**Hand-over after the customer visit: arc welding robot arm**

The customer builds welding cells for subcontract fabricators of racking, gates and trailer frames. It buys robots by yearly tender, so each figure below goes into the bid and is checked on delivery. It wants a six-axis arc welding robot arm on a pedestal, complete with wire feeder and torch, 1,500 a year. This is a middle-priced product: cost matters, but a stopped cell costs the user more.

**Work**
- 6 kg at the tool flange; wrist centre 1,374 mm from the vertical axis.
- Base swing of at least 300° in all. The torch turns at least 360° each way, to weld round tubes.
- At least 150°/s on the three main axes and 300°/s on the three wrist axes.
- Returns to a point within ±0.2 mm.
- MIG/MAG with 1.2 mm steel wire from a drum on the floor, up to 15 m/min; 350 A at 60 % duty.

**Fits**
- Pedestal: four M20 floor anchors on a 360 mm square. Fixture tables are 900 mm high.
- Some arms go without the pedestal onto existing flat-topped stands with four M16 bolts on a 300 mm square.
- Tool flange to ISO 9409-1-40-4-M6.
- Three-phase 200 V, with 3,250 W of rated axis motor power.
- At most 280 kg complete, for the users' floors and lifting gear.

**Conditions**
- Spatter and grinding dust, two shifts.
- Welding current must not reach the arm's frame.
- The arm holds its pose when power fails, and the three main axes are limited mechanically.
- A torch that strikes a fixture must stop the robot.
- After a three-week shutdown it starts without its axes being set up again.

# The design

## Reach and load

**1. Link lengths.** The shoulder stands 160 mm ahead of the swing axis, the lower arm is 570 mm, and the forearm runs 615 mm on an axis 190 mm above the elbow. Reach is 160 + 570 + √(190² + 615²) = 1,374 mm.

**2. Pedestal height.** With the flange facing down, the contact tip hangs 521 mm below the wrist centre. Over a 900 mm table the wrist therefore works at 1,421 mm. A 600 mm pedestal puts the shoulder at 1,020 mm, and the reach there is still 160 + √(1,214² − 401²) = 1,306 mm.

**3. Worst case.** The arm is stretched level with 6 kg on the flange. Estimated gravity torques, still to be tested, are in the table under decision 7.

## Where the weight rides

**4. Elbow motor at the elbow.** A motor at the shoulder with a parallel rod would unload the lower arm, but the rod locks near its dead centres and keeps the elbow below 180° of travel. The 2.9 kg motor costs J2 only 2.9 × 9.81 × 0.57 = 16 N m, and the elbow gets 265°.

**5. Wire feeder on the elbow.** On the floor it would push wire through a liner several metres long. Here the torch cable is 1,085 mm. The feeder's 5 kg or so costs J2 about 28 N m.

**6. Wrist motors at the forearm's root.** At the tip they would add 4 N m at J3 and crowd the torch. Belts run along a one-sided beam instead, whose open side leaves room for the torch to fold. J6's drive passes through the hollow J5 reducer on a spindle, turns the corner by mitre gears and ends in a short belt.

## Six drives against their loads

**7. Reducers.** J1 to J3 use cycloidal reducers for shock loads. J4 to J6 use belts and 50:1 strain wave reducers, which are small and light. All contain their main bearings; the suppliers must confirm the moment ratings.

| Axis | Rated torque, N m | Gravity, N m | Peak, N m | Output screws hold, N m |
|---|---|---|---|---|
| J1, 750 W | 2.4 × 120 × 0.8 = 230 | none | 600 | 1,940 |
| J2, 1,200 W | 5.7 × 121 × 0.7 = 483, taken as 480 | 433 | 1,000 | 2,060 |
| J3, 650 W | 2.1 × 121 × 0.65 = 165 | 142 | 400 | 830 |
| J4, 400 W | (1.27 × 1.6 − 0.85) × 50 × 0.76 = 45 | 22 | 110 | 240 |
| J5, 150 W | (0.48 × 1.6 − 0.27) × 50 × 0.76 = 18.9, taken as 18 | 17 | 43 | 94 |
| J6, 100 W | (0.32 − 0.1) × 50 × 0.76 = 8.4, taken as 8 | 3.5 | 30 | 58 |

The last column is screws × preload × 0.15 × bolt circle radius. For J2 it is 8 × 40 kN × 0.15 × 43 mm.

J2 needs a slow motor: 1,200 W at 3,000 rpm would give 3.8 × 121 × 0.7 = 322 N m. J5 with J6's 100 W motor would give 9 N m.

**8. Hollow swing axis.** The J1 motor stands beside the axis and drives a centre gear, which leaves a 49 mm bore for cables, 45 mm at its end bushes. The gear pair's 0.16 mm of backlash becomes 0.16 / 63.75 / 32.54 × 1,374 = 0.11 mm at full reach.

## Links and their joints

**9. Iron below, aluminium above.** The base is grey iron and the turret ductile iron, since their weight loads no gravity axis. From the lower arm on, castings are A356. Each kilogram at the elbow costs J2 5.6 N m, so its 47 N m margin buys little more than 8 kg; iron links with the same walls would use more.

**10. Lower arm.** It is a box with walls of about 7 to 10 mm and three large round core openings in its left face. Counting only its two edge walls, 1,000 N m gives about 14 MPa, so stiffness sets its size. M12 heads would press on the aluminium with 40,000 / 111 = 360 MPa. A 5 mm steel ring under them brings that to 64 MPa on average.

**11. Pedestal.** A 250 × 250 × 8 mm S235 tube sees under 2 MPa at 1,000 N m. It too is sized for stiffness.

## Cables that twist, current that must not stray

**12. Harness.** Between the base's ties and the clamp over J1, 800 mm of harness and 820 mm of welding lead take up the swing, mostly in spirals inside the base. A sheet cover sunk into the foot closes that room, so the arm stands on any flat face. Both bundles rise through J1 and loop past J2 and J3, held by one clamp over J1 and three along the loops. Thin wires and cables go on through hollow J4.

**13. Welding current.** 350 A at 60 % heats like 271 A. Seven 16 mm² cores carry it at 2.4 A/mm². An 8 mm phenolic disc, insulating bushes and a ceramic dowel part the torch from the flange. The feeder stands on 3 mm phenolic sheet, with its screws sheathed.

**14. Torch cable outside the wrist.** The J5 bore is taken by J6's spindle. The torch stands 185 mm off the J6 axis, so that its cable clears the forearm as it winds.

**15. Stopping and remembering.** Every axis motor has a spring-applied brake. Stops limit J1, J2, J3 and J5. A switch trips at 170.8° of swing, before the J1 stop at 171.4°. The torch holder contains a shock sensor. Two lithium cells keep the encoders' turn counts.

## Making 1,500 a year

- **Base, turret, arm links, wrist housing:** sand castings, because cores form their closed rooms. Seats are then machined.
- **Forearm and duct covers:** gravity die castings; they are open shells that leave a steel mould.
- **Flat covers, feeder bracket, pedestal plates, clamp rings:** laser cut, bent or welded where needed.
- **Harness clamps:** sawn from one extruded profile, 9,000 halves a year.
- **Gears:** turned, hobbed, case hardened and ground in the bore.
- **Pulleys, spindles, quills, tool flange:** turned, then toothed, keyed or drilled as needed.
- **Bought:** motors, reducers, mitre gears, belts, bearings, seals, wire drive, torch body, plugs.

## Assembly and service

1. Join turret, J1 reducer and base; add the J1 motor.
2. Fit the J2 reducer and motor, then the lower arm.
3. Build the elbow with its J3 and J4 drives on a bench and hang it on the arm.
4. Add the forearm, lay the harness and close its split clamps.
5. Add wrist motors and wrist. Second pulley flanges go on after their belts, except on the J6 reducer.
6. Add the feeder, close the cover under the base, hoist the arm by two eye bolts onto the pedestal, and close the other covers. Safe hoisting is still missed: the eyes sit low on the turret, and with the lower arm up the load can roll over them. A folded pose that brings its centre of gravity below and between them, with the forearm clear of the slings, must be worked out and tried first.
7. Grease, set the encoder zeros with pins and a gauge, test the brakes, and fit the torch.

Belts are tensioned by slotted plates. The backup cells are changed one at a time under the turret lid.

## Check against the brief

The model that follows has no lifting pose for step 6 above, no cover on the feeder and no hollow wrist. The first two, the buyer's answer on the torch and the points left open below hold up its release.

| Target | Verdict |
|---|---|
| 6 kg | To be tested; J5 is tightest, 17 of 18 N m |
| 1,374 mm reach | Met |
| 900 mm tables | Met, the wrist still reaches 1,306 mm with the tip at table height |
| 300° swing | Met, 340° |
| Torch 360° each way | Missed: it turns right round only with the wrist straight, 400° each way from a middle 40° to the side, so 400 − 40 = 360° one way from straight ahead and 440° the other. A middle at 45° would wind the cable evenly but leave only 355°; at 40° the cable winds 5° further one way. Turning with the wrist bent would take a hollow wrist with new J5 and J6 drives: can the buyer weld its tubes with the wrist straight? |
| 150 and 300°/s | Met by gearing: 170 to 190 and 370 to 600°/s; heating to be tested |
| ±0.2 mm | To be tested |
| Wire 15 m/min | Met by gearing, 19 m/min; pushing force to be tested |
| 350 A at 60 % | Lead sized for it; torch heating to be tested |
| Anchors, stands, tool flange | Met: 22 mm holes on 360 mm, 18 mm holes on 300 mm, four M6 on a 40 mm circle; a stand's top must leave room behind the base for the hanging cables |
| 200 V, 3,250 W | Met, 3,250 W |
| 280 kg | Met by calculation, 253 kg |
| Spatter and dust | To be tested; feeder and arm harness are uncovered. Missed at the feeder: its rolls and gears can catch a finger and its frame is live, so it must get a hinged insulating cover. The cover's hinge and latch, its openings for wire, torch cable, hose and leads, and its room as the arm moves must be worked out; its weight comes off J2's margin |
| Insulation, torch strike | Provided; to be tested |
| Holding, mechanical limits | Brakes and stops fitted; holding to be tested. Not shown that the stops can halt the loaded arm at full speed: the forces on their pins, buffers and castings must be worked out |
| Three-week shutdown | To be tested |
| Middle price | Not costed |

**Weak spots still open**
- Stretched level with full payload, J2 carries 433 N m, to which each kilogram of the feeder's cover adds 5.6 N m, while a size 40 cycloidal reducer's life is usually rated at about 412 N m. Its life has to be checked against the real duty before release; if it falls short, J2 needs a larger reducer.
- At the ends of travel the torch cable twists an estimated 240° each way and bends on 50 mm, where 136° and 120 mm are usual for long life. J6's middle at 40° adds up to 5° of twist one way, which makes 245°, and the cable's length must be checked at that end. Programs should seldom go there, and should not wind J4 and J6 fully the same way. That alone is no cure: a longer cable, if need be with a rotary joint too, must be worked out.
- J5 folds up beyond about 100° only with the torch swung to the forearm's open side. The controller must be set to keep it from folding so far otherwise.
- The J4 cables twist up to 270° each way over 370 mm, about 730° per metre; their life has to be tested, and J4's travel cut if it proves too short.
- The J1 spirals bend on an estimated 24 to 37 mm, according to how they settle, where 30 mm is usual. A guide that keeps them from bending tighter has to be designed.
- Thick places in the base, turret, elbow and wrist castings may hold shrinkage voids. First castings will be cut open, and the moulds changed where voids show.

design.py (build123d, millimetres) builds the pieces and their assembly, and ends with product, the parts list, where each made piece names the folder of its shop programs. Its other words: bodies: what moves as one, the first standing still; joins: how the copies of a body hold; joints: a tree, each at 0 in the pose drawn; after: joints that move first; couples: gears, screws, belts and cables; cables: drawn only; order: each copy with the way it comes from, and how far; show: about six seconds of the product at work; stands: false if it is held, hung or bolted down; mounted: what a wall, door or bench holds; yearly: how many are made in a year; spec: the ratings, loads, sizes and flows of such a product; drives: what moves each axis; tools: tool points with their payload; harnesses: wires and cables with their ends, holds and runs, cut to length. Part 1 of 6:

FILE: design.py
"""Six-axis arc welding robot, 6 kg payload and 1,374 mm reach, on its pedestal, with wire feeder and torch."""

import functools
import math
from typing import NamedTuple

from build123d import *


# ---------------------------------------------------------------- skeleton
PEDESTAL_HEIGHT = 600
SHOULDER_OFFSET, SHOULDER_HEIGHT = 160, 420
ARM_LENGTH = 570
ELBOW_OFFSET = 190
FOREARM_LENGTH = 615
FLANGE_DROP = 150
ARM_LEAN, ELBOW_LIFT, WRIST_BEND, FLANGE_TWIST = 28, 0, 123, 8
TWIST_MIDDLE = 40  # in the middle of J6's travel the torch is turned to the beam's side, so that its cable winds nearly as far each way round the one-sided forearm; more than 40 would leave less than a full turn from straight ahead
FEEDER_TILT = 25
ZERO_PIN, WRIST_ZERO_PIN = 6, 4  # they go in with the lower arm laid right back, the forearm square to it and the flange square to that; J6 takes a forked gauge
SWING_ZERO, SHOULDER_ZERO, ELBOW_ZERO, ROLL_ZERO, BEND_ZERO = (70, -131), (16, 116), (82, -44), (0, 88), (35, -29)  # from each joint's axis

# In the frames of its links the robot faces -x; it stands with its back toward -y.
UP, DOWN = (0, 0, 1), (0, 0, -1)
FRONT, REAR = (-1, 0, 0), (1, 0, 0)
LEFT, RIGHT = (0, -1, 0), (0, 1, 0)

FOOT = Pos(0, 0, PEDESTAL_HEIGHT) * Rot(0, 0, -90)
ARM = FOOT * Pos(-SHOULDER_OFFSET, 0, SHOULDER_HEIGHT) * Rot(0, ARM_LEAN, 0)
ELBOW = ARM * Pos(0, 0, ARM_LENGTH) * Rot(0, ELBOW_LIFT, 0)
FOREARM = ELBOW * Pos(0, 0, ELBOW_OFFSET)
WRIST = FOREARM * Pos(-FOREARM_LENGTH, 0, 0) * Rot(0, 90 - WRIST_BEND, 0)
FEEDER_SEAT = Pos(20, 0, 183) * Rot(0, FEEDER_TILT, 0)
FEEDER = ELBOW * FEEDER_SEAT

# ---------------------------------------------------------------- shop sizes
STOCK = 3  # on cast faces that are machined
DRAFT = 1.2
LEAD_IN = 0.5
PILOT_PLAY, LARGE_PILOT_PLAY = 0.04, 0.12  # taken off the spigot
RUNNING_PLAY = 0.06
HUB_PLAY = 0.02  # taken off a shaft that slides into its hub
WASHER = 1.6  # under an M6 head
PITCH = {3: 0.5, 4: 0.7, 5: 0.8, 6: 1, 8: 1.25, 10: 1.5, 12: 1.75, 16: 2, 17: 1, 24: 1, 25: 1.5, 32: 1.5}
TAP_DRILL = {3: 2.5, 4: 3.3, 5: 4.2, 6: 5, 8: 6.8, 10: 8.5, 12: 10.2, 17: 16, 24: 23, 32: 30.5}
CLEARANCE = {3: 3.4, 4: 4.5, 5: 5.5, 6: 6.6, 8: 9, 10: 11, 12: 13.5, 16: 18}
DRILL_POINT = 140


# ---------------------------------------------------------------- sketches
def facing(way, point=(0, 0, 0)):
    """The plane through point that looks along way."""
    return Plane(point, x_dir=RIGHT if abs(way[0]) > 0.01 else REAR, z_dir=way)


def at(point, way):
    return Location(facing(way, point))


def level(z):
    return Plane.XY.offset(z)


def side(y):
    """The plane of a side view: sketches are in x and z, and it looks to the left."""
    return Plane.XZ.offset(-y)


def across(x):
    return Plane.YZ.offset(x)


def moved(point, way, distance):
    return tuple(p + w * distance for p, w in zip(point, way))


def polar(radius, angle, centre=(0, 0)):
    return (centre[0] + radius * math.cos(math.radians(angle)), centre[1] + radius * math.sin(math.radians(angle)))


def bolt_circle(diameter, count, start=0):
    return [polar(diameter / 2, start + 360 * k / count) for k in range(count)]


def grid(width, height, centre=(0, 0)):
    return [(centre[0] + i * width / 2, centre[1] + j * height / 2) for i, j in ((-1, -1), (1, -1), (1, 1), (-1, 1))]


def on(plane, spots):
    return [tuple(plane.from_local_coords(spot)) for spot in spots]


def rounded(corners):
    """A polygon of corners (x, y) or (x, y, radius)."""
    if sum(a[0] * b[1] - a[1] * b[0] for a, b in zip(corners, [*corners[1:], corners[0]])) < 0:
        corners = corners[::-1]
    with BuildSketch() as sketch:
        Polygon(*[corner[:2] for corner in corners], align=None)
        for x, y, *radius in corners:
            if any(radius):
                fillet(sketch.vertices().sort_by_distance((x, y, 0))[0], radius[0])
    return sketch.sketch


def oblong(x0, y0, x1, y1, radius=0):
    return [(x0, y0, radius), (x1, y0, radius), (x1, y1, radius), (x0, y1, radius)]


def disc(diameter, *centres):
    with BuildSketch() as sketch:
        with Locations(*(centres or [(0, 0)])):
            Circle(diameter / 2)
    return sketch.sketch


def wrapped(circles, grow=0):
    """The outline of a band laid anticlockwise round circles (x, y, radius); a negative radius is a hollow."""
    circles = [(x, y, radius + grow) for x, y, radius in circles]
    spans = []
    for a, b in zip(circles, [*circles[1:], circles[0]]):
        normal = math.degrees(math.atan2(b[1] - a[1], b[0] - a[0]) - math.acos((a[2] - b[2]) / math.dist(a[:2], b[:2])))
        spans.append((Vector(polar(a[2], normal, a)), Vector(polar(b[2], normal, b))))
    with BuildSketch() as sketch:
        with BuildLine():
            for (start, end), (following, _) in zip(spans, [*spans[1:], spans[0]]):
                Line(start, end)
                TangentArc(end, following, tangent=end - start)
        make_face()
    return sketch.sketch


def bridge(a, b, radius, hand):
    """The circle of that radius which touches circles a and b; hand chooses one of the two."""
    span, to_a, to_b = math.dist(a[:2], b[:2]), abs(radius - a[2]), abs(radius - b[2])
    angle = math.atan2(b[1] - a[1], b[0] - a[0]) + hand * math.acos((span**2 + to_a**2 - to_b**2) / (2 * span * to_a))
    return (*polar(to_a, math.degrees(angle), a), radius)


def arc_chain(circles, grow=0):
    """The outline of arcs that runs anticlockwise over circles which touch in turn."""
    points = [Vector(a[:2]) + (Vector(b[:2]) - Vector(a[:2])) * (a[2] + grow) / (a[2] - b[2]) for a, b in zip([circles[-1], *circles], circles)]
    with BuildSketch() as sketch:
        with BuildLine():
            for (x, y, radius), start, end in zip(circles, points, [*points[1:], points[0]]):
                TangentArc(start, end, tangent=Vector(y - start.Y, start.X - x) / radius)
        make_face()
    return sketch.sketch


def half_section(profile):
    """The sketch that is revolved about z: corners (radius, z)."""
    return Plane.XZ * rounded(profile)


def sleeve(bore, outside, z0, z1, edge=0.0):
    """The half section of a ring or rod with chamfered edges."""
    a, b = bore / 2, outside / 2
    if not edge:
        return [(a, z0), (b, z0), (b, z1), (a, z1)]
    rim = [(b - edge, z0), (b, z0 + edge), (b, z1 - edge), (b - edge, z1)]
    return [(a, z0 + edge), (a + edge, z0), *rim, (a + edge, z1), (a, z1 - edge)] if bore else [(0, z0), *rim, (0, z1)]


def edges_at(shape, axis, value):
    """The edges that lie wholly at that coordinate."""
    return [edge for edge in shape.edges() if all(abs((edge @ t).dot(axis.direction) - value) < 0.01 for t in (0, 0.3, 0.7, 1))]


BRIDGE_HEIGHT = 10


def tie_bridge(floor):
    """A cast bar for a cable tie, along the x of the floor that it stands on."""
    arch = rounded([(-12, -2), (-5, -2), (-5, 5, 2), (5, 5, 2), (5, -2), (12, -2), (10, BRIDGE_HEIGHT, 3), (-10, BRIDGE_HEIGHT, 3)])
    return Location(floor) * Solid.extrude((side(-3) * arch).face(), (0, 6, 0))


# ---------------------------------------------------------------- machined features
class Holes(NamedTuple):
    """Drilled holes that open along way. A blind tapped hole is drilled three pitches deeper than its thread."""

    way: tuple
    points: list
    d: float
    depth: float
    kind: str = "drill"  # or tap, ream
    blind: bool = False
    spare: float = 1  # drilled beyond a reamer

    @property
    def drill(self):
        return TAP_DRILL[self.d] if self.kind == "tap" else self.d - 0.2 * (self.kind == "ream")

    @property
    def drilled_depth(self):
        return self.depth + self.blind * {"tap": 3 * PITCH.get(self.d, 0), "ream": self.spare, "drill": 0}[self.kind]

    def solids(self):
        radius, core = self.d / 2, self.drill / 2
        profile = [(0, 0.5), (radius, 0.5), (radius, -self.depth)]
        if self.blind:
            profile += [(core, -self.depth), (core, -self.drilled_depth)] * (self.kind != "drill")
            profile += [(0, -self.drilled_depth - core / math.tan(math.radians(DRILL_POINT / 2)))]
        else:
            profile[-1:] = [(radius, -self.depth - 0.5), (0, -self.depth - 0.5)]
        tool = Solid.revolve(half_section(list(dict.fromkeys(profile))).face(), 360, Axis.Z)
        return [at(point, self.way) * tool for point in self.points]


class Seat(NamedTuple):
    """A bore with a flat floor and a lead-in. inner: the hole that goes on through its floor."""

    way: tuple
    point: tuple
    d: float
    depth: float
    inner: float = 0
    lead: float = LEAD_IN

    def solids(self):
        radius = self.d / 2
        mouth = [(radius + self.lead, 0), (radius, -self.lead)] if self.lead else [(radius, 0)]
        profile = [(0, 0), *mouth, (radius, -self.depth), (0, -self.depth)]
        return [at(self.point, self.way) * Solid.revolve(half_section(profile).face(), 360, Axis.Z)]


class Spot(NamedTuple):
    """Round spot faces: the stock over points is taken off."""

    way: tuple
    points: list
    d: float
    inner: float = 0
    height: float = STOCK

    def solids(self):
        return [Solid.make_cylinder(self.d / 2, self.height + 1, facing(self.way, point)) for point in self.points]


class Flat(NamedTuple):
    """A milled face: the stock over an outline of corners, which is drawn in plane, is taken off."""

    way: tuple
    plane: Plane
    corners: list
    height: float = STOCK

    def solids(self):
        return [Solid.extrude((self.plane * rounded(self.corners)).face(), Vector(self.way) * (self.height + 1))]


class Groove(NamedTuple):
    """An O-ring's groove in a face; d is its outside."""

    way: tuple
    point: tuple
    d: float

    def solids(self):
        profile = sleeve(self.d - 2 * O_RING_GROOVE[1], self.d, -SEAL_GAP, 0)
        return [at(self.point, self.way) * Solid.revolve(half_section(profile).face(), 360, Axis.Z)]


class BackFace(NamedTuple):
    """A round face on the far side of a wall, which a disc cutter reaches through a bore."""

    way: tuple
    point: tuple
    d: float
    bore: float

    def solids(self):
        return [Solid.make_cylinder(self.d / 2, STOCK + 1, facing(self.way, self.point).offset(-STOCK - 1))]


class BackBore(NamedTuple):
    """A cored hole in a second wall, which a disc cutter opens out through a bore in the first."""

    way: tuple
    point: tuple
    d: float
    depth: float
    bore: float

    def solids(self):
        return [Solid.make_cylinder(self.d / 2, self.depth + 2, facing(self.way, self.point).offset(-self.depth - 1))]


def tapped(way, points, size, depth, blind=True):
    return Holes(way, points, size, depth, "tap", blind)


def clear(way, points, size, depth):
    return Holes(way, points, CLEARANCE[size], depth)


def zero_hole(way, points, d, depth, blind=True):
    """A pin through two of these, one each side of a joint, gives the pose in which its encoder is zeroed."""
    return Holes(way, points, d, depth, "ream", blind)


def machine(features):
    """Cuts the features from the part that is being built."""
    for holes in (False, True):
        if tools := [solid for feature in features if isinstance(feature, Holes) == holes for solid in feature.solids()]:
            add(tools, mode=Mode.SUBTRACT)


# ---------------------------------------------------------------- drives
class Motor(NamedTuple):
    """An AC servo motor. Its flange is at z = 0, and its shaft points along +z."""

    watts: int
    frame: float
    stator: float
    brake: float
    encoder: float
    cap: float
    flange: float
    pilot: float
    circle: float
    screw: int
    shaft: float
    reach: float
    grams: int
    rpm: tuple = (3000, 5000)  # rated, and top speed

    @property
    def holes(self):
        return bolt_circle(self.circle, 4, 45)

    @property
    def end_screw(self):
        """The thread in the shaft's end, and its depth."""
        return {8: (3, 8), 14: (5, 12)}.get(self.shaft, (6, 14))

    @property
    def key(self):
        return (7, self.reach - 2) if self.shaft >= 16 else (SHAFT_SHOULDER + 0.5, self.reach - 0.5)


SWING_MOTOR = Motor(750, 80, 76, 30, 54, 78, 8, 70, 90, 5, 16, 35, 3200)
SHOULDER_MOTOR = Motor(1200, 130, 106, 34, 40, 90, 12, 110, 145, 8, 22, 45, 7400, (2000, 4000))
ELBOW_MOTOR = Motor(650, 80, 80, 31, 32, 76, 8, 70, 90, 5, 16, 35, 2900)
ROLL_MOTOR = Motor(400, 60, 68, 29, 20, 54, 6, 50, 70, 4, 14, 18, 1700)
BEND_MOTOR = Motor(150, 40, 62, 24, 16, 36, 6, 30, 46, 3, 8, 13, 780)
WRIST_MOTOR = Motor(100, 40, 50, 24, 16, 36, 6, 30, 46, 3, 8, 15, 650)
SHAFT_SHOULDER = 4
PILOT_HEIGHT, SEAL_GAP = 2.5, 1.5  # a 2 mm O-ring lies in the gap, squeezed by a quarter
MOTOR_SEAT = PILOT_HEIGHT + SEAL_GAP
KEYS = {6: (2, 0.8), 8: (3, 1.2), 14: (5, 2), 16: (5, 2), 22: (6, 2.5), 25: (3, 1.2)}  # DIN 6885, low on the hollow shaft: width, and height over the shaft
KEY_LENGTH = 6  # on the 6 mm spindles


class Cycloidal(NamedTuple):
    """A cycloidal reducer with its main bearings. The case's mounting face is at z = 0, and the output looks along +z."""

    size: int
    outside: float
    flange: float
    pilot: float
    spigot: float
    case_holes: list
    case_screw: int
    output: float
    face: float
    output_holes: list
    output_screw: int

    @property
    def taps(self):
        return tapped(UP, on(level(self.face), self.output_holes), self.output_screw, 19)

    @property
    def dowel(self):
        return polar(math.hypot(*self.output_holes[0]), 180 / len(self.output_holes))


SHOULDER_GEAR = Cycloidal(40, 190, 22, 160, 27, bolt_circle(175, 16, 11.25), 8, 128, 49, bolt_circle(86, 8), 12)
ELBOW_GEAR = Cycloidal(20, 145, 20, 122, 19, bolt_circle(134, 16, 11.25), 6, 96, 46, bolt_circle(68, 6), 10)
MAIN_RATIO, HUB_DOWEL, HUB_DOWEL_DEPTH = 121, (8, 24), 10
O_RING_CORD, O_RING_GROOVE, O_RING_SET_BACK = 2, (1.6, 2.7), 8  # groove: depth and width

# J1: a hollow cycloidal reducer, size 50. Its carrier stands in the base, and its case carries the turret.
SWING_FLOOR, SWING_FLANGE, SWING_TOP = 100, (130, 152), 164
SWING_CARRIER, SWING_PILOT, SWING_OUTSIDE, SWING_BORE, SWING_INPUT = 150, 182, 222, 57, 84
SWING_CARRIER_HOLES, SWING_CASE_HOLES, CENTRE_GEAR_HOLES = bolt_circle(120, 8, 22.5), bolt_circle(206, 8, 32.5), bolt_circle(74, 6)
SWING_RATIO = 32.54
GEAR_MODULE, CENTRE_TEETH, PINION_TEETH, BACKLASH = 1.5, 85, 23, 0.08
CENTRE_GEAR_LEVEL, CENTRE_GEAR_WIDTH, CENTRE_GEAR_BORE = 176, 12, 64
SWING_MOTOR_ANGLE, SWING_PAD = -80, 235
SWING_MOTOR_AT = polar(GEAR_MODULE * (CENTRE_TEETH + PINION_TEETH) / 2, SWING_MOTOR_ANGLE)
TUBE_OUTSIDE, TUBE_BORE, TUBE_FOOT = 55, 49, 79
SWING_SEAL = (55, 70, 8)

# J4 to J6: strain wave reducers with crossed roller bearings, each behind a toothed belt.
WAVE_RATIO, SMALL_TEETH, LARGE_TEETH = 50, 25, 40
ROLL_SEAT, ROLL_FLANGE, ROLL_FACE = -133, 23, -181
ROLL_OUTSIDE, ROLL_OUTPUT, ROLL_SHAFT, ROLL_BORE = 142, 116, 45, 36
ROLL_CASE_HOLES, ROLL_OUTPUT_HOLES = bolt_circle(130, 12, 15), bolt_circle(60, 6)
ROLL_PULLEY_SCREWS, ROLL_GUARD_SCREWS = bolt_circle((ROLL_SHAFT + ROLL_BORE) / 2, 6), bolt_circle(77, 3, 90)
ROLL_BOSS, GUARD_POST = 8, 20  # behind the case's seat: its boss, and the posts of the wires' guard
ROLL_DOWEL, ROLL_DOWEL_AT, BEND_DOWEL, BEND_DOWEL_AT, WRIST_DOWEL_DEPTH = (6, 16), (0, 30), (5, 16), (24, 0), 8
ROLL_MOTOR_X, ROLL_MOTOR_Z, ROLL_BELT_X = -94, 74.4, -112
BEND_FACE, BEND_SEAT, BEND_FLANGE = 95, 112, 10
BEND_OUTSIDE, BEND_OUTPUT, BEND_SHAFT, BEND_BORE = 80, 62, 25, 19
BEND_CASE_HOLES, BEND_OUTPUT_HOLES = bolt_circle(72, 8, 22.5), bolt_circle(48, 4, 45)
BEND_MOTOR_AT, TWIST_MOTOR_AT = (-346, 124, 68), (-283, 135, 68)
BEND_BELT_Y, TWIST_BELT_Y = 134, 147
TWIST_SEAT, TWIST_FLANGE, TWIST_FACE = -118, 12, -138
TWIST_OUTSIDE, TWIST_PILOT, TWIST_OUTPUT = 84, 62, 66
TWIST_CASE_HOLES, TWIST_OUTPUT_HOLES = bolt_circle(75, 8, 22.5), bolt_circle(59, 6)
UPRIGHT_Y, TWIST_BELT_Z = 69, -84
SPINDLE, QUILL, QUILL_COLLAR, QUILL_FLANGE = 6, 22, (28, 2), 3
MITRE_TEETH, MITRE_DISTANCE = 20, 20  # module 1; from the apex to the back of the hub
MITRE_HUB, MITRE_SCREW_Z = 16, 16.5

# ---------------------------------------------------------------- base
FOOT_SQUARE, FOOT_THICKNESS, FOOT_BOLTS = 336, 22, grid(300, 300)
FOOT_DOWELS = [(-115, 150), (115, -150)]
DRUM_RADIUS, DRUM_WALL, DRUM_HEIGHT = 158, 14, 183
BULKHEAD = (80, 104)
BOX_HALF, BOX_TOP, BOX_WALL = 120, 158, 10
PANEL_SLOPE, PANEL_LENGTH = 30, 120
PANEL_WAY = (math.cos(math.radians(PANEL_SLOPE)), 0, math.sin(math.radians(PANEL_SLOPE)))
PANEL = facing(PANEL_WAY, (280, 0, 106))  # its x runs to the robot's right, its y up the slope
PANEL_SCREWS = [(y, s) for y in (-111, 40, 111) for s in (-52, 52)]
SOCKETS, SOCKET_SCREWS = [(-72, -2), (-10, -2)], grid(32, 83)
TERMINAL_AT, GUARD_AT, GUARD_SCREWS, EARTH_AT = (76, 10), 72, grid(80, 56), (-111, -32)
TERMINAL_FLANGE, TERMINAL_SCREWS = (42, 5), grid(32, 32)
SCREW_RELIEFS = [*((y + u, s + v) for y, s in SOCKETS for u, v in SOCKET_SCREWS if v < 0), *((GUARD_AT + u, v) for u, v in GUARD_SCREWS if u > 0)]
SWING_STOP_ANGLE = -6
BASE_SWITCH_AT, SWING_STOP_AT = (212, 42, BOX_TOP + 2), (*polar(174, SWING_STOP_ANGLE), BOX_TOP + 2)
STOP_PIN, STOP_PIN_DEPTH, STOP_SLEEVE = 20, 30, (19.4, 32, 15)  # J1's and J3's stop: a tempered pin deep in the casting, and a polyurethane sleeve stretched over it
CARRIER_SEAL, SWING_OUTLET, SWING_DRAIN_AT = 100, (-43, 0, SWING_FLOOR), (-156, 0, 91)  # the J1 reducer's grease outlet, and the plug of its gallery
BASE_BRIDGES = [Plane(Pos(x, y, 10) * Rot(0, 0, angle)) for x, y, angle in ((168, 12, -40), (150, 66, -35))]
# A cover, sunk in the foot, closes the room in which the J1 harness winds and unwinds
BASE_RECESS, BASE_COVER_SCREWS = (312, 5), [polar(150, angle) for angle in range(50, 311, 65)]
PLINTH = [(-105, -130, 6), (0, -163, 6), (140, -127, 6), (140, 127, 6), (0, 163, 6), (-105, 130, 6), (-130, 105, 6), (-163, 0, 6), (-130, -105, 6)]
SWITCH_SCREWS = [(-17, 0), (17, 0)]
BOX_CHIN = facing(tuple(Vector(12, 0, -5).normalized()), PANEL.from_local_coords((0, -PANEL_LENGTH / 2)))
GAS_INLET = BOX_CHIN.shift_origin(BOX_CHIN.from_local_coords((-80, -24)))
CLEAT_SEAT, CLEAT_SCREWS = BOX_CHIN.shift_origin(BOX_CHIN.from_local_coords((TERMINAL_AT[0], -24))), [(-18, 0), (18, 0)]  # it carries the welding lead's weight
CLEAT_RISE, CLEAT_HEIGHT = 28, 40
BASE_CLAMP_HOLES = bolt_circle(252, 4, 45)  # they hold the casting for machining, and drain it
BASE_JIG_HOLES = [
    Holes(UP, on(level(BULKHEAD[1]), BASE_CLAMP_HOLES), 8, 22),
    tapped(tuple(GAS_INLET.z_dir), [tuple(GAS_INLET.origin)], 12, 13, blind=False),
    tapped(tuple(CLEAT_SEAT.z_dir), on(CLEAT_SEAT, CLEAT_SCREWS), 6, 13, blind=False),
    tapped(FRONT, [SWING_DRAIN_AT], 10, 12),
    Holes(FRONT, [SWING_DRAIN_AT], TAP_DRILL[10], SWING_OUTLET[0] - SWING_DRAIN_AT[0] + 4, blind=True),
]

BASE_CUTS = [
    Flat(DOWN, level(0), oblong(-185, -185, 310, 185, 12)),
    Spot(DOWN, [(0, 0, BULKHEAD[0])], 226, inner=40),
    Spot(DOWN, [(0, 0, BASE_RECESS[1])], BASE_RECESS[0], inner=276, height=BASE_RECESS[1]),
    tapped(DOWN, on(level(BASE_RECESS[1]), BASE_COVER_SCREWS), 4, 9),
    clear(DOWN, on(level(0), FOOT_BOLTS), 16, FOOT_THICKNESS + STOCK),
    Holes(DOWN, on(level(0), FOOT_DOWELS), 10, FOOT_THICKNESS, "ream"),
    Spot(UP, [(0, 0, DRUM_HEIGHT)], 2 * DRUM_RADIUS + 4, inner=280),
    zero_hole(UP, [(*SWING_ZERO, DRUM_HEIGHT)], ZERO_PIN, 10),
    Spot(UP, [(0, 0, BULKHEAD[1])], 226, inner=130),
    Seat(UP, (0, 0, BULKHEAD[1]), SWING_CARRIER, BULKHEAD[1] - SWING_FLOOR, inner=SWING_SEAL[1]),
    Seat(UP, (0, 0, SWING_FLOOR), CARRIER_SEAL, SEAL_GAP, lead=0),
    Seat(UP, (0, 0, SWING_FLOOR - SEAL_GAP), SWING_SEAL[1], SWING_SEAL[2] - SEAL_GAP, inner=58),
    Seat(UP, (0, 0, SWING_FLOOR - SWING_SEAL[2]), 58, 12, inner=58, lead=0),
    clear(UP, on(level(SWING_FLOOR), SWING_CARRIER_HOLES), 10, SWING_FLOOR - BULKHEAD[0]),
    Holes(UP, [moved(SWING_OUTLET, DOWN, SEAL_GAP)], 6, 8, blind=True),
    Flat(UP, level(BASE_SWITCH_AT[2]), oblong(156, -50, 256, 66, 11)),
    tapped(UP, on(facing(UP, BASE_SWITCH_AT), SWITCH_SCREWS), 5, BOX_WALL + 2, blind=False),
    Holes(UP, [BASE_SWITCH_AT], 14, BOX_WALL + 2),
    Holes(UP, [SWING_STOP_AT], STOP_PIN, STOP_PIN_DEPTH, "ream", True),
    Flat(PANEL_WAY, PANEL, oblong(-135, -75, 135, 75, 12)),
    tapped(PANEL_WAY, on(PANEL, [*PANEL_SCREWS, EARTH_AT]), 5, 12),
    *[Seat(PANEL_WAY, spot, 8, 3.5, lead=0) for spot in on(PANEL, SCREW_RELIEFS)],
]


@functools.cache
def base_casting():
    with BuildPart() as part:
        extrude(level(-STOCK) * rounded(oblong(60, -BOX_HALF - 2, 330, BOX_HALF + 2)), BOX_TOP + STOCK, taper=DRAFT)
        fillet(part.edges().group_by(Axis.Z)[-1].filter_by(Axis.X), 5)
        split(bisect_by=PANEL.offset(STOCK), keep=Keep.BOTTOM)
        split(bisect_by=BOX_CHIN, keep=Keep.BOTTOM)
        extrude(level(-STOCK) * disc(2 * DRUM_RADIUS), DRUM_HEIGHT + 2 * STOCK, taper=DRAFT)
        half = FOOT_SQUARE / 2
        extrude(level(-STOCK) * rounded(oblong(-half, -half, half, half, 16)), FOOT_THICKNESS + STOCK, taper=DRAFT)
        extrude(level(FOOT_THICKNESS - 1) * rounded(PLINTH), 6, taper=10)
        extrude(level(BOX_TOP - 5) * rounded([(157, -38, 8), (196, -38, 8), (196, 26, 8), (246, 26, 8), (246, 58, 8), (176, 58, 8), (157, 16, 8)]), 7 + STOCK, taper=5)
        lean = math.tan(math.radians(DRAFT))
        for x, y, top, tip in (0, DRUM_RADIUS, DRUM_HEIGHT - 2, 4.5), (152, BOX_HALF + 2, BOX_TOP - 6, 6):  # the seams down both sides
            for hand in 1, -1:
                loft([level(z) * disc(d, (x, hand * (y - 2 - (z + STOCK) * lean))) for z, d in ((10, 7), (top, tip))])
    return part.part


@functools.cache
def base_rooms():
    bore = DRUM_RADIUS - DRUM_WALL
    under, over = BULKHEAD[0] - STOCK, BULKHEAD[1] + STOCK
    with BuildPart() as part:
        extrude(side(BOX_HALF - BOX_WALL - 5) * rounded([(100, 10), (278, 10, 6), (292, 46, 6), (234, 148, 6), (100, 148)]), 2 * (BOX_HALF - BOX_WALL - 5))
        extrude(level(74) * (disc(2 * DRUM_RADIUS - 8) + rounded(oblong(90, -BOX_HALF, 119, BOX_HALF))), BOX_TOP, mode=Mode.SUBTRACT)  # the box's room follows the drum
        extrude(PANEL.offset(-25) * rounded(oblong(-102, -44, 102, 44, 8)), 35)
        revolve(half_section([(0, -10), (bore, -10), (bore - 2, under + 6, 8), (110, under + 6), (104, under), (0, under)]))
        revolve(half_section([(0, over), (88, over), (96, over - 8), (bore - 4, over - 8, 8), (bore - 2, DRUM_HEIGHT + 10), (0, DRUM_HEIGHT + 10)]))
        extrude(level(BOX_TOP) * disc(48, SWING_STOP_AT[:2]), -STOP_PIN_DEPTH - 12, mode=Mode.SUBTRACT)
        extrude(facing(REAR, SWING_DRAIN_AT) * disc(21), 75, mode=Mode.SUBTRACT)
        add([tie_bridge(floor) for floor in BASE_BRIDGES], mode=Mode.SUBTRACT)
    return part.part


def make_base():
    with BuildPart() as part:
        add(base_casting())
        add(base_rooms(), mode=Mode.SUBTRACT)
        machine(BASE_CUTS + BASE_JIG_HOLES)
    return part.part


# ---------------------------------------------------------------- turret
DECK_RADIUS, DECK_RIM, DECK_UNDER, DECK = 166, 185, 199, 215
CHEEK_LEFT, CHEEK_RIGHT, SHOULDER_RADIUS = 8, 57, 105
SHOULDER = (-SHOULDER_OFFSET, SHOULDER_HEIGHT)
CHEEK = [(*SHOULDER, SHOULDER_RADIUS), (-147, 208, 5), (40, 208, 5), (25, 312, 20)]
CHEEK_RIB, CHEEK_BOSS = [(-78, 470, 4), (22, 339, 4)], (-60, 426)  # on its left face
TRAY_RIM, TRAY_WALL = 312, 8
TRAY_FOOT, TRAY_MOUTH = [(0, 20), (-161, 20), (-161, -161, 160), (0, -161)], [(0, 20), (-202, 20), (-202, -159, 70), (0, -159)]
EYES = [(46, 30, 350), (8, -143, 334)]
LID_LEVEL = 268
BATTERY_BOX, BATTERY_BOX_ARC = (64, -76, 156), (4, 22)  # front, left and right; the centre of its round back
LID_SCREWS = [(69, -71), (69, 151), *(polar(160, angle, BATTERY_BOX_ARC) for angle in (-34, 20, 44))]
BOARD_AT, BOARD_SIZE, BOARD_SCREWS = (106, 12, 225), (60, 110), grid(52, 102)
GALLERY_WAY, SWING_NIPPLE_AT = (math.cos(math.radians(8)), 0, math.sin(math.radians(8))), (117, -94, 235)  # grease to the J1 pinion
# The dog trips the overrun switch at 170.8 degrees each way, and the lug meets the stop at 171.4. Both are milled with the reducer's seat
DOG_ANGLE, DOG_FOOT, DOG_HEIGHT = 193.2, DECK_RIM - 8, 20
DOG_CAST, DOG_RAMP = [(163, 11.3), (179, 11.3), (186, 7.6), (186, 2.3)], [(174, 12.5), (183, 7.4), (183, 2.3)]  # radius and half angle
LUG_FACE, LUG_RADII, LUG_HALF, LUG_HEIGHT = Plane(Pos(0, 0, DOG_FOOT) * Rot(0, 0, 180 + SWING_STOP_ANGLE)), (159, 181), 10, 13
TURRET_CLAMP = Plane(Pos(-30, 122, 231) * Rot(0, 0, 40))
# The collar keeps spatter on the deck out of the cable tube. A clamp on two posts holds both bundles in the middle of its mouth
CABLE_COLLAR, SWING_CLAMP_POSTS, SWING_CLAMP_LEVEL, SWING_CLAMP_HEIGHT = (62, 12), [(-35, -12), (35, -12)], 236, 18
SWING_CLAMP_BORES = [(-11, -3), (9.5, -3)]
SWING_CLAMP_TAPS = [tapped(UP, on(level(SWING_CLAMP_LEVEL), SWING_CLAMP_POSTS), 6, 14)]
# The lower arm's edges meet these two buffers squarely, a degree beyond its range
BUFFER, BUFFER_Y = (50, 30), 105
SHOULDER_BUFFERS = [((35, BUFFER_Y, 255), UP), ((-198.5, BUFFER_Y, 225), (-math.cos(math.radians(30)), 0, math.sin(math.radians(30))))]
BUFFER_HORN = [(-230, DECK_UNDER + 1), (-100, DECK_UNDER + 1), (-70, DECK - 2), (-180, 251), (-230, 251)]
SWING_ZERO_PAD = Plane((*SWING_ZERO, DECK + 6), (*SWING_ZERO, 0), UP)
SHOULDER_LUG, SHOULDER_LUG_FACE = [(-57, 430, 4), (-57, 380, 4), (-24, 380, 4), (-24, 404, 4), (-42, 430, 4)], 69  # a block behind the reducer, inside the cheek's outline
SHOULDER_ZERO_AT = (SHOULDER[0] + SHOULDER_ZERO[1], SHOULDER_LUG_FACE, SHOULDER[1] - SHOULDER_ZERO[0])
RIM_TAB, RIM_TAB_FACE, RIM_TAB_THICKNESS = [(151, -32, 4), (190, -20, 9), (190, 20, 9), (151, 32, 4)], Plane(Pos(0, 0, DECK + 5) * Rot(0, 0, -43)), 14
# An ear on the battery box carries a pin, to which a user ties hoses.
TIE_PIN, TIE_PIN_AT, TIE_PIN_DEPTH, TIE_PIN_EAR = (10, 70), (162, 100, DECK + 1), 20, 20
TRAY_SCREWS = [(-72, -161, z) for z in (229, 295)]  # for a user's cable bracket
SWING_VENT_AT, SHOULDER_VENT_AT = (-48, -52, DECK + 3), (-SHOULDER_OFFSET, 21, SHOULDER_HEIGHT + SHOULDER_RADIUS - 2)  # their plugs come out for greasing
TRAY_DRAINS = on(level(DECK_UNDER), [polar(135, 197), polar(135, 245)])
SHOULDER_MOTOR_FACE = facing(LEFT, (SHOULDER[0], CHEEK_LEFT, SHOULDER[1]))
SHOULDER_CASE_FACE = facing(RIGHT, (SHOULDER[0], CHEEK_RIGHT, SHOULDER[1]))
SWING_MOTOR_FACE = facing(UP, (*SWING_MOTOR_AT, SWING_PAD))
CLAMP_SCREWS, CLAMP_RISE = [(-24, 0), (24, 0)], 13


def dog_outline(corners):
    return [polar(radius, DOG_ANGLE + hand * angle) for hand in (1, -1) for radius, angle in corners[::hand]]


def dog_cut():
    start, *ramps, stop = dog_outline(DOG_RAMP)
    return Flat(DOWN, level(DOG_FOOT + DOG_HEIGHT + 1), [*((*corner, 6.5) for corner in dog_outline([(175, 14.6), (205, 14)])[::-1]), start, *ramps, stop], DOG_HEIGHT + 1)


def lug_cuts():
    """Its two flanks, its inside and its outside."""
    (inner, outer), room = LUG_RADII, 13
    bands = [(inner - room, LUG_HALF, outer + room, LUG_HALF + room), (inner - room, -LUG_HALF - room, outer + room, -LUG_HALF)]
    bands += [(x, -LUG_HALF - room, x + room, LUG_HALF + room) for x in (inner - room, outer)]
    return [Flat(DOWN, LUG_FACE, oblong(*band, 6.2), LUG_HEIGHT) for band in bands]


TURRET_CUTS = [
    *lug_cuts(),
    dog_cut(),
    Spot(DOWN, [(0, 0, SWING_FLANGE[1])], 236, inner=170),
    Seat(DOWN, (0, 0, SWING_FLANGE[1]), SWING_PILOT, 17, inner=SWING_PILOT - 2 * STOCK),
    Seat(DOWN, (0, 0, DECK_UNDER), TUBE_OUTSIDE, DECK - DECK_UNDER - 2, inner=TUBE_BORE),
    Seat(DOWN, (0, 0, DECK - 2), TUBE_BORE, 2 + CABLE_COLLAR[1], inner=TUBE_BORE, lead=0),
    tapped(DOWN, on(level(SWING_FLANGE[1]), SWING_CASE_HOLES), 8, 16),
    Holes(DOWN, TRAY_DRAINS, 8, DECK - DECK_UNDER),
    zero_hole(DOWN, [(*SWING_ZERO, DECK_UNDER)], ZERO_PIN, SWING_ZERO_PAD.origin.Z - DECK_UNDER, blind=False),
    Flat(UP, SWING_MOTOR_FACE, oblong(-48, -44, 43, 48, 11)),
    Seat(UP, (*SWING_MOTOR_AT, SWING_PAD), SWING_MOTOR.pilot, MOTOR_SEAT),
    Seat(UP, (*SWING_MOTOR_AT, SWING_PAD - MOTOR_SEAT), 42, 63, lead=0),
    tapped(UP, on(SWING_MOTOR_FACE, SWING_MOTOR.holes), 5, 14),
    Flat(UP, level(LID_LEVEL), oblong(BATTERY_BOX[0] - 2, -90, 184, 170, 11)),
    tapped(UP, on(level(LID_LEVEL), LID_SCREWS), 4, 10),
    Spot(UP, on(facing(UP, BOARD_AT), BOARD_SCREWS), 11),
    tapped(UP, on(facing(UP, BOARD_AT), BOARD_SCREWS), 3, 8),
    Spot(UP, EYES, 32),
    tapped(UP, EYES, 10, 20),
    tapped(GALLERY_WAY, [SWING_NIPPLE_AT], 8, 11),
    Holes(GALLERY_WAY, [SWING_NIPPLE_AT], TAP_DRILL[8], 94),
    Flat(UP, TURRET_CLAMP, oblong(-36, -21, 36, 21, 11)),
    tapped(UP, on(TURRET_CLAMP, CLAMP_SCREWS), 6, 12),
    Spot(UP, [SWING_VENT_AT, SHOULDER_VENT_AT], 20),
    tapped(UP, [SWING_VENT_AT], 8, DECK + 3 - DECK_UNDER, blind=False),
    tapped(UP, [SHOULDER_VENT_AT], 8, 10),
    Holes(UP, [SHOULDER_VENT_AT], 6, 66),
    Spot(LEFT, [tuple(SHOULDER_MOTOR_FACE.origin)], 180, inner=100),
    Seat(LEFT, tuple(SHOULDER_MOTOR_FACE.origin), SHOULDER_MOTOR.pilot, MOTOR_SEAT, inner=80),
    tapped(LEFT, on(SHOULDER_MOTOR_FACE, SHOULDER_MOTOR.holes), 8, 15),
    tapped(LEFT, TRAY_SCREWS, 4, 12),
    Spot(RIGHT, [tuple(SHOULDER_CASE_FACE.origin)], 200, inner=150),
    Seat(RIGHT, tuple(SHOULDER_CASE_FACE.origin), SHOULDER_GEAR.pilot, SHOULDER_GEAR.spigot + 0.5, inner=80),
    Seat(RIGHT, tuple(SHOULDER_CASE_FACE.offset(-SHOULDER_GEAR.spigot - 0.5).origin), 80, 18, inner=80, lead=0),
    tapped(RIGHT, on(SHOULDER_CASE_FACE, SHOULDER_GEAR.case_holes), 8, 16),
    zero_hole(RIGHT, [SHOULDER_ZERO_AT], ZERO_PIN, 24, blind=False),
    Holes(LEFT, on(side(CHEEK_LEFT + 2), [SHOULDER_ZERO_AT[::2]]), CLEARANCE[ZERO_PIN], SHOULDER_LUG_FACE - CHEEK_LEFT - 26, blind=True),
    Holes(RIGHT, [TIE_PIN_AT], TIE_PIN[0], TIE_PIN_DEPTH, "ream", True),
    Spot(UP, [SHOULDER_BUFFERS[0][0]], BUFFER[0] + 4),
    *[tapped(way, [seat], 10, 16) for seat, way in SHOULDER_BUFFERS],
]


def battery_box(inset=0):
    front, left, right = BATTERY_BOX
    with BuildSketch() as sketch:
        add(disc(2 * (DECK_RADIUS - 1 - inset), BATTERY_BOX_ARC))
        add(rounded(oblong(front + inset, left + inset, 200, right - inset)), mode=Mode.INTERSECT)
        fillet(sketch.vertices(), 5)
    return sketch.sketch


@functools.cache
def turret_casting():
    with BuildPart() as cheek:
        extrude(side(CHEEK_RIGHT - 2) * wrapped(CHEEK), CHEEK_RIGHT - CHEEK_LEFT - 4)
        fillet(edges_at(cheek, Axis.Y, CHEEK_RIGHT - 2) + edges_at(cheek, Axis.Y, CHEEK_LEFT + 2), 5)
        extrude(side(CHEEK_LEFT + 5) * disc(178, SHOULDER), 5 + STOCK)
        extrude(side(CHEEK_RIGHT + STOCK) * disc(194, SHOULDER), 5 + STOCK)
        extrude(side(SHOULDER_LUG_FACE) * rounded(SHOULDER_LUG), 30)
        extrude(side(CHEEK_LEFT + 6) * wrapped(CHEEK_RIB), 7)
        extrude(side(CHEEK_LEFT + 6) * disc(20, CHEEK_BOSS), 7)
    with BuildPart() as horn:
        extrude(side(BUFFER_Y + BUFFER[0] / 2) * rounded(BUFFER_HORN), BUFFER_Y + BUFFER[0] / 2 - CHEEK_RIGHT + 12)
        split(bisect_by=facing(*SHOULDER_BUFFERS[1][::-1]), keep=Keep.BOTTOM)
    with BuildPart() as tab:
        extrude(RIM_TAB_FACE * rounded(RIM_TAB), -RIM_TAB_THICKNESS)
        fillet(tab.edges().group_by(Axis.Z)[0] + tab.edges().group_by(Axis.Z)[-1], 3)
    with BuildPart() as tray:
        loft([level(DECK - 12) * rounded(TRAY_FOOT), level(TRAY_RIM) * rounded(TRAY_MOUTH)], ruled=True)
    with BuildPart() as part:
        neck = SWING_FLANGE[1] - STOCK
        revolve(half_section([(0, neck), (113, neck), (115, DECK_UNDER, 6), (152, DECK_UNDER, 4), (154, DECK_RIM), (DECK_RADIUS + 1, DECK_RIM), (DECK_RADIUS, DECK, 4), (0, DECK)]))
        add([cheek.part, horn.part, tray.part, tab.part])
        post = facing(UP, SHOULDER_BUFFERS[0][0]).offset(STOCK)
        extrude(post * disc(BUFFER[0] + 1), DECK - 5 - post.origin.Z)
        extrude(SWING_ZERO_PAD * rounded(oblong(-11, -22, 11, 22, 4)), -10)
        extrude(side(TIE_PIN_AT[1]) * wrapped([(TIE_PIN_AT[0] - x, TIE_PIN_AT[2], TIE_PIN_EAR / 2) for x in (0, 24)]), TIE_PIN_DEPTH + 8)
        extrude([(facing(RIGHT, spot) * disc(13)).face() for spot in TRAY_SCREWS], 18)
        extrude(level(DECK - 10) * battery_box(), LID_LEVEL + STOCK - DECK + 10)
        extrude(level(DECK - 10) * disc(17, *LID_SCREWS[2:]), LID_LEVEL + STOCK - DECK + 10)
        inner, outer = LUG_RADII
        extrude(LUG_FACE * rounded(oblong(inner - 2, -LUG_HALF - STOCK, outer + 2, LUG_HALF + STOCK, 2)), -LUG_HEIGHT)
        extrude(LUG_FACE * rounded([(inner + 1, -26, 4), (171, -26, 4), (175, 0, 20), (171, 26, 4), (inner + 1, 26, 4)]), DECK - DOG_FOOT - 4)  # the lug's root
        extrude(level(DOG_FOOT) * rounded(dog_outline(DOG_CAST)), DOG_HEIGHT)
    return part.part


@functools.cache
def turret_rooms():
    def hollow(corners, z):
        (_, _), (front, _), (_, left, radius), _ = corners
        return level(z) * rounded([(10, CHEEK_LEFT + 2), (front + TRAY_WALL, CHEEK_LEFT + 2), (front + TRAY_WALL, left + TRAY_WALL, radius - TRAY_WALL), (10, left + TRAY_WALL)])

    with BuildPart() as part:
        loft([hollow(TRAY_FOOT, DECK), hollow(TRAY_MOUTH, TRAY_RIM + 1)], ruled=True)
        extrude(side(CHEEK_RIGHT + 5) * rounded([(-48, DECK), (30, DECK), (30, 312, 36), (-48, 312, 36)]), 60)  # cable arch
        extrude(side(CHEEK_RIGHT + 5) * rounded([(-148, 252, 10), (-68, 230, 10), (-98, 305, 10), (-165, 305, 10)]), 38)
        extrude(level(DECK) * battery_box(10), 70)
        extrude(across(BATTERY_BOX[0] - 2) * rounded(oblong(-22, LID_LEVEL - 16, -6, LID_LEVEL + 12, 5)), 16)  # for the cells' wires
        revolve(half_section([(0, 140), (SWING_PILOT / 2 - STOCK, 140), (SWING_PILOT / 2 - STOCK, DECK_UNDER, 3), (0, DECK_UNDER)]))
    return part.part


@functools.cache
def turret_bosses():
    with BuildPart() as part:
        extrude(side(SWING_NIPPLE_AT[1] + 9) * rounded([(50, DECK - 5), (125, DECK - 5), (125, 247), (60, 247, 6), (58, SWING_PAD - 1), (50, SWING_PAD - 1)]), 26)
        extrude(across(55) * rounded([(SWING_NIPPLE_AT[1] + y, z) for y, z in ((-18, 240), (-10, 248), (-18, 248))]), 70, REAR, mode=Mode.SUBTRACT)  # the gallery's bevel
        split(bisect_by=facing(GALLERY_WAY, SWING_NIPPLE_AT), keep=Keep.BOTTOM)
        for x, y, z in EYES:
            extrude(level(DECK - 5) * rounded(oblong(x - 19, y - 17, x + 15, y + 17, 5)), z - DECK + 4)
            extrude(level(z - 2) * disc(28, (x, y)), 2 + STOCK)
        for pad, width, depth in (SWING_MOTOR_FACE, 80, 80), (TURRET_CLAMP, 66, 32):
            extrude(pad.offset(STOCK) * rounded(oblong(-width / 2, -depth / 2, width / 2, depth / 2, 8)), DECK - 5 - STOCK - pad.origin.Z)
        extrude(level(DECK - 5) * disc(16, *SWING_CLAMP_POSTS), SWING_CLAMP_LEVEL - DECK + 5, taper=2)
        extrude(level(DECK - 5) * (disc(CABLE_COLLAR[0]) + wrapped([(*post, 9) for post in SWING_CLAMP_POSTS])), 5 + CABLE_COLLAR[1])
        extrude(level(DECK - 5) * disc(17, SWING_VENT_AT[:2]), 8 + STOCK)
        extrude(facing(UP, BOARD_AT).offset(STOCK) * disc(10, *BOARD_SCREWS), -18)
    return part.part


def make_turret():
    with BuildPart() as part:
        add(turret_casting())
        add(turret_rooms(), mode=Mode.SUBTRACT)
        add(turret_bosses())
        machine(TURRET_CUTS + SWING_CLAMP_TAPS)
    return part.part


# ---------------------------------------------------------------- lower arm
ARM_LEFT, ARM_PARTING, ARM_SEAT, ARM_WEB, ARM_RIGHT, HUB_FACE = 82, 88, 106, 121, 168, 139
CLAMP_RING = (20, 5)  # width and thickness of the steel ring that spreads the output screws' preload over the casting
ELBOW_RADIUS, ARM_WALL = 82, 9
ARM_GATE = (28, 14)  # the flat under the lower hub where the runner is sawn off
# The outer face is crowned. It rises from the hubs' shoulders to ARM_RIGHT over these stretches of z, and falls by ARM_CROWN to either edge of the beam.
HUB_SHOULDER, ARM_RAMPS, ARM_CROWN, ARM_RIDGE, ARM_HALF = 132, [(40, 200), (530, 410)], 13, 60, 65
LOWER_HUB, UPPER_HUB = (0, 0, SHOULDER_RADIUS), (0, ARM_LENGTH, ELBOW_RADIUS)
ARM_BELLY = (-908, 290, -900)
ARM_OUTLINE = [LOWER_HUB, bridge(LOWER_HUB, UPPER_HUB, 1200, 1), UPPER_HUB, bridge(UPPER_HUB, ARM_BELLY, -160, 1), ARM_BELLY, bridge(ARM_BELLY, LOWER_HUB, -110, 1)]
OPENING, OPENINGS, DRAIN_OPENING = 62, [(52, 168), (58, 290), (50, 412)], (106, 196)
HUB_SEAL, HUB_POCKET, CAP_DIAMETER, CAP_SCREWS = 44, 108, 128, bolt_circle(119, 4, 45)
ARM_CLAMP_TILT = 20
ARM_CLAMP_WAY = (math.sin(math.radians(ARM_CLAMP_TILT)), math.cos(math.radians(ARM_CLAMP_TILT)), 0)
ARM_CLAMPS = [Plane(seat, (ARM_CLAMP_WAY[1], -ARM_CLAMP_WAY[0], 0), ARM_CLAMP_WAY) for seat in ((97, 169, 212), (79, 169, 440))]  # pads on the rear edge
ARM_PADS, ARM_PAD_FACE = [[(32, z), (56, z)] for z in (174, 404)], ARM_RIGHT + 12
ARM_CLAMP_HOLES = tapped(RIGHT, on(side(ARM_PAD_FACE), sum(ARM_PADS, [])), 8, 28, blind=False)  # they hold the casting for machining, and take a user's hose clips
DIMPLES, ELBOW_STOP_AT, ARM_ZERO = [SHOULDER_ZERO, (92, 96)], (14, ARM_LEFT, ARM_LENGTH - 101), (ELBOW_ZERO[0], ARM_LENGTH + ELBOW_ZERO[1])

def hub_cuts(z, gear, head):
    left, right = (0, ARM_LEFT, z), (0, HUB_FACE, z)
    return [
        Seat(LEFT, left, gear.outside + 4, head, inner=gear.pilot + 6, lead=0),
        Seat(LEFT, moved(left, RIGHT, head), gear.pilot + 6, ARM_SEAT - 4 - ARM_LEFT - head, inner=gear.output, lead=0),
        Seat(LEFT, (0, ARM_SEAT - 4, z), gear.output, 4),
        Seat(LEFT, (0, ARM_SEAT, z), HUB_SEAL, SEAL_GAP, lead=0),
        clear(LEFT, on(facing(RIGHT, (0, ARM_SEAT, z)), gear.output_holes), gear.output_screw, ARM_WEB - ARM_SEAT + STOCK),
        Holes(LEFT, on(facing(RIGHT, (0, ARM_SEAT, z)), [gear.dowel]), HUB_DOWEL[0], ARM_WEB - ARM_SEAT + STOCK, "ream"),
        Spot(RIGHT, [right], CAP_DIAMETER + 8, inner=96),
        Seat(RIGHT, right, HUB_POCKET, HUB_FACE - ARM_WEB, lead=0),
        tapped(RIGHT, [(0, ARM_WEB, z)], 8, ARM_WEB - ARM_SEAT, blind=False),
        tapped(RIGHT, on(facing(RIGHT, right), CAP_SCREWS), 4, 10),
    ]


ARM_CUTS = [
    *hub_cuts(0, SHOULDER_GEAR, 7),
    *hub_cuts(ARM_LENGTH, ELBOW_GEAR, 6),
    Seat(LEFT, ELBOW_STOP_AT, STOP_PIN, STOP_PIN_DEPTH),
    zero_hole(LEFT, on(side(ARM_LEFT + 2), [SHOULDER_ZERO]), ZERO_PIN, 12),
    zero_hole(LEFT, on(side(ARM_LEFT), [ARM_ZERO]), ZERO_PIN, 24, blind=False),
    Holes(RIGHT, on(side(HUB_SHOULDER + 2), [ARM_ZERO]), CLEARANCE[ZERO_PIN], HUB_SHOULDER - ARM_LEFT - 22, blind=True),
    tapped(ARM_CLAMP_WAY, [point for pad in ARM_CLAMPS for point in on(pad, CLAMP_SCREWS)], 6, 11),
]


def beyond_crown(wall=0):
    """All that lies outside the arm's crowned face, or outside the inner face of its wall."""
    sections, reach = [], 200
    for z in range(-120, 681, 40):
        share = min(min(max((z - foot) / (top - foot), 0), 1) for foot, top in ARM_RAMPS)
        share = share**2 * (3 - 2 * share)
        ridge, fall = HUB_SHOULDER + share * (ARM_RIGHT - HUB_SHOULDER) - wall, share * ARM_CROWN * (reach / ARM_HALF) ** 2
        front, rear = ((ARM_RIDGE + hand * reach, ridge - fall, z) for hand in (-1, 1))
        crown = Edge.make_bezier(front, (ARM_RIDGE, ridge + fall, z), rear)
        sections.append(Wire([crown, *Wire.make_polygon([rear, (rear[0], 220, z), (front[0], 220, z), front], close=False).edges()]))
    return Solid.make_loft(sections)


def crown_edges(part):
    return part.faces().sort_by(Axis.Y)[-1].edges()


@functools.cache
def lower_arm_casting():
    with BuildPart() as part:
        slope = math.tan(math.radians(2 * DRAFT))
        loft([side(y) * arc_chain(ARM_OUTLINE, -abs(y - ARM_PARTING) * slope) for y in (ARM_LEFT, ARM_PARTING, ARM_RIGHT + 5)], ruled=True)
        add(beyond_crown(), mode=Mode.SUBTRACT)
        fillet(crown_edges(part), 10)
        fillet(edges_at(part, Axis.Y, ARM_LEFT), 4)
        extrude(side(HUB_SHOULDER - 6) * disc(CAP_DIAMETER + 4.5, LOWER_HUB[:2], UPPER_HUB[:2]), HUB_SHOULDER - 6 - HUB_FACE - STOCK, taper=6)
        extrude(side(ARM_PARTING) * rounded(oblong(-ARM_GATE[0] / 2, -SHOULDER_RADIUS, ARM_GATE[0] / 2, -90)), -ARM_GATE[1], taper=2)
        for holes in ARM_PADS:
            extrude(side(ARM_PAD_FACE - 22) * wrapped([(*hole, 13) for hole in holes]), -22, taper=10)
        for pad in ARM_CLAMPS:
            x, _, z = pad.origin
            loft([side(ARM_WEB) * rounded(oblong(x - 42, z - 22, x + 29.5, z + 22, 8)), pad * rounded(oblong(-31, -16, 31, 16, 4))], ruled=True)
        extrude(side(ARM_LEFT) * disc(22, *DIMPLES), -2, taper=20, mode=Mode.SUBTRACT)
    return part.part


@functools.cache
def lower_arm_rooms():
    with BuildSketch() as hollow:
        add(arc_chain(ARM_OUTLINE, -ARM_WALL - 1))
        add(disc(2 * SHOULDER_RADIUS + 4), mode=Mode.SUBTRACT)
        add(disc(2 * ELBOW_RADIUS + 4, UPPER_HUB[:2]), mode=Mode.SUBTRACT)
        fillet(hollow.vertices().filter_by(lambda v: min(abs(math.dist((v.X, v.Y), hub[:2]) - hub[2] - 2) for hub in (LOWER_HUB, UPPER_HUB)) < 0.01), 10)
    with BuildPart() as part:
        extrude(side(ARM_RIGHT) * hollow.sketch, ARM_RIGHT - ARM_LEFT - 8)
        fillet(edges_at(part, Axis.Y, ARM_LEFT + 8), 5)
        add(beyond_crown(ARM_WALL), mode=Mode.SUBTRACT)
        fillet(crown_edges(part), 5)
        extrude(side(ARM_LEFT + 16) * disc(OPENING, *OPENINGS), 20)
        extrude(side(ARM_LEFT + 16) * disc(19, DRAIN_OPENING), 20)
        for d, spot, height in (46, ELBOW_STOP_AT[::2], STOP_PIN_DEPTH + 8), (32, SHOULDER_ZERO, 24), (30, ARM_ZERO, ARM_RIGHT - ARM_LEFT):
            extrude(side(ARM_LEFT) * disc(d, spot), -height, mode=Mode.SUBTRACT)
        for holes in ARM_PADS:
            extrude(side(ARM_PAD_FACE) * wrapped([(*hole, 11) for hole in holes]), ARM_CLAMP_HOLES.depth, mode=Mode.SUBTRACT)
        for pad in ARM_CLAMPS:
            extrude(pad * disc(16, *CLAMP_SCREWS), -19, mode=Mode.SUBTRACT)
    return part.part


def make_lower_arm():
    with BuildPart() as part:
        add(lower_arm_casting())
        add(lower_arm_rooms(), mode=Mode.SUBTRACT)
        machine([*ARM_CUTS, ARM_CLAMP_HOLES])
    return part.part


# ---------------------------------------------------------------- elbow
ELBOW_LEFT, ELBOW_MOTOR_Y, ELBOW_FLOOR, ELBOW_RIGHT = -55, 22, 50, 60
ELBOW_TOP, ELBOW_BOTTOM, ELBOW_BACK = 114, -62, 130
RING_FRONT, RING_BACK, RING_RADIUS = -152, -80, 80
NOTCH, SILL_TOP = 46, -24  # the J3 motor's pocket
SHROUD_HALF, SHROUD_ROOF, SHROUD_SHEET = 44, 41, 1  # a hood on the cover parts that pocket from the J4 belt and the wiring
TUB = [(RING_FRONT + 1, ELBOW_TOP, 8), (RING_FRONT + 1, 36, 14), (-54, ELBOW_BOTTOM, 14), (ELBOW_BACK, ELBOW_BOTTOM, 10), (ELBOW_BACK, ELBOW_TOP, 8)]
TUB_ROOM = [(-143, 105, 6), (-143, 42, 6), (-49, -52, 6), (120, -52, 6), (120, 105, 6)]
TUB_WINDOW = [(-134, 33, 3), (-49, -52, 6), (120, -52, 6), (120, 105, 6), (-24, 105, 6), (-24, 88, 10), (-79, 33, 10)]
SILL, SILL_GAP = [(-NOTCH, -70), (-NOTCH, SILL_TOP, 3), (-NOTCH - 7, SILL_TOP, 3), (-NOTCH - 7, -44, 3), (-70, -44)], 18  # the J3 motor's leads lie in the gap
ELBOW_COVER = [(-149, 47, 3), (-149, 35, 10), (-53, -61.5, 10), (-SHROUD_HALF, -61.5), (-SHROUD_HALF, SHROUD_ROOF, 12), (SHROUD_HALF, SHROUD_ROOF, 12), (SHROUD_HALF, -60, 3),
               (129, -60, 8), (129, 113, 6), (-18.5, 113, 4), (-72, 47, 10)]
ELBOW_COVER_BOSSES, ELBOW_COVER_CLIP = [(114, 30), (114, -46), (62, -46)], (22, 77)
ELBOW_COVER_SCREWS = [(-140, 40), (-100, 40), (-66, -42), (10, 108.5), (124.5, 84), *ELBOW_COVER_BOSSES]
DUCT_COVE = (85, 225)  # the centre of the hollow back that both steps of the duct follow
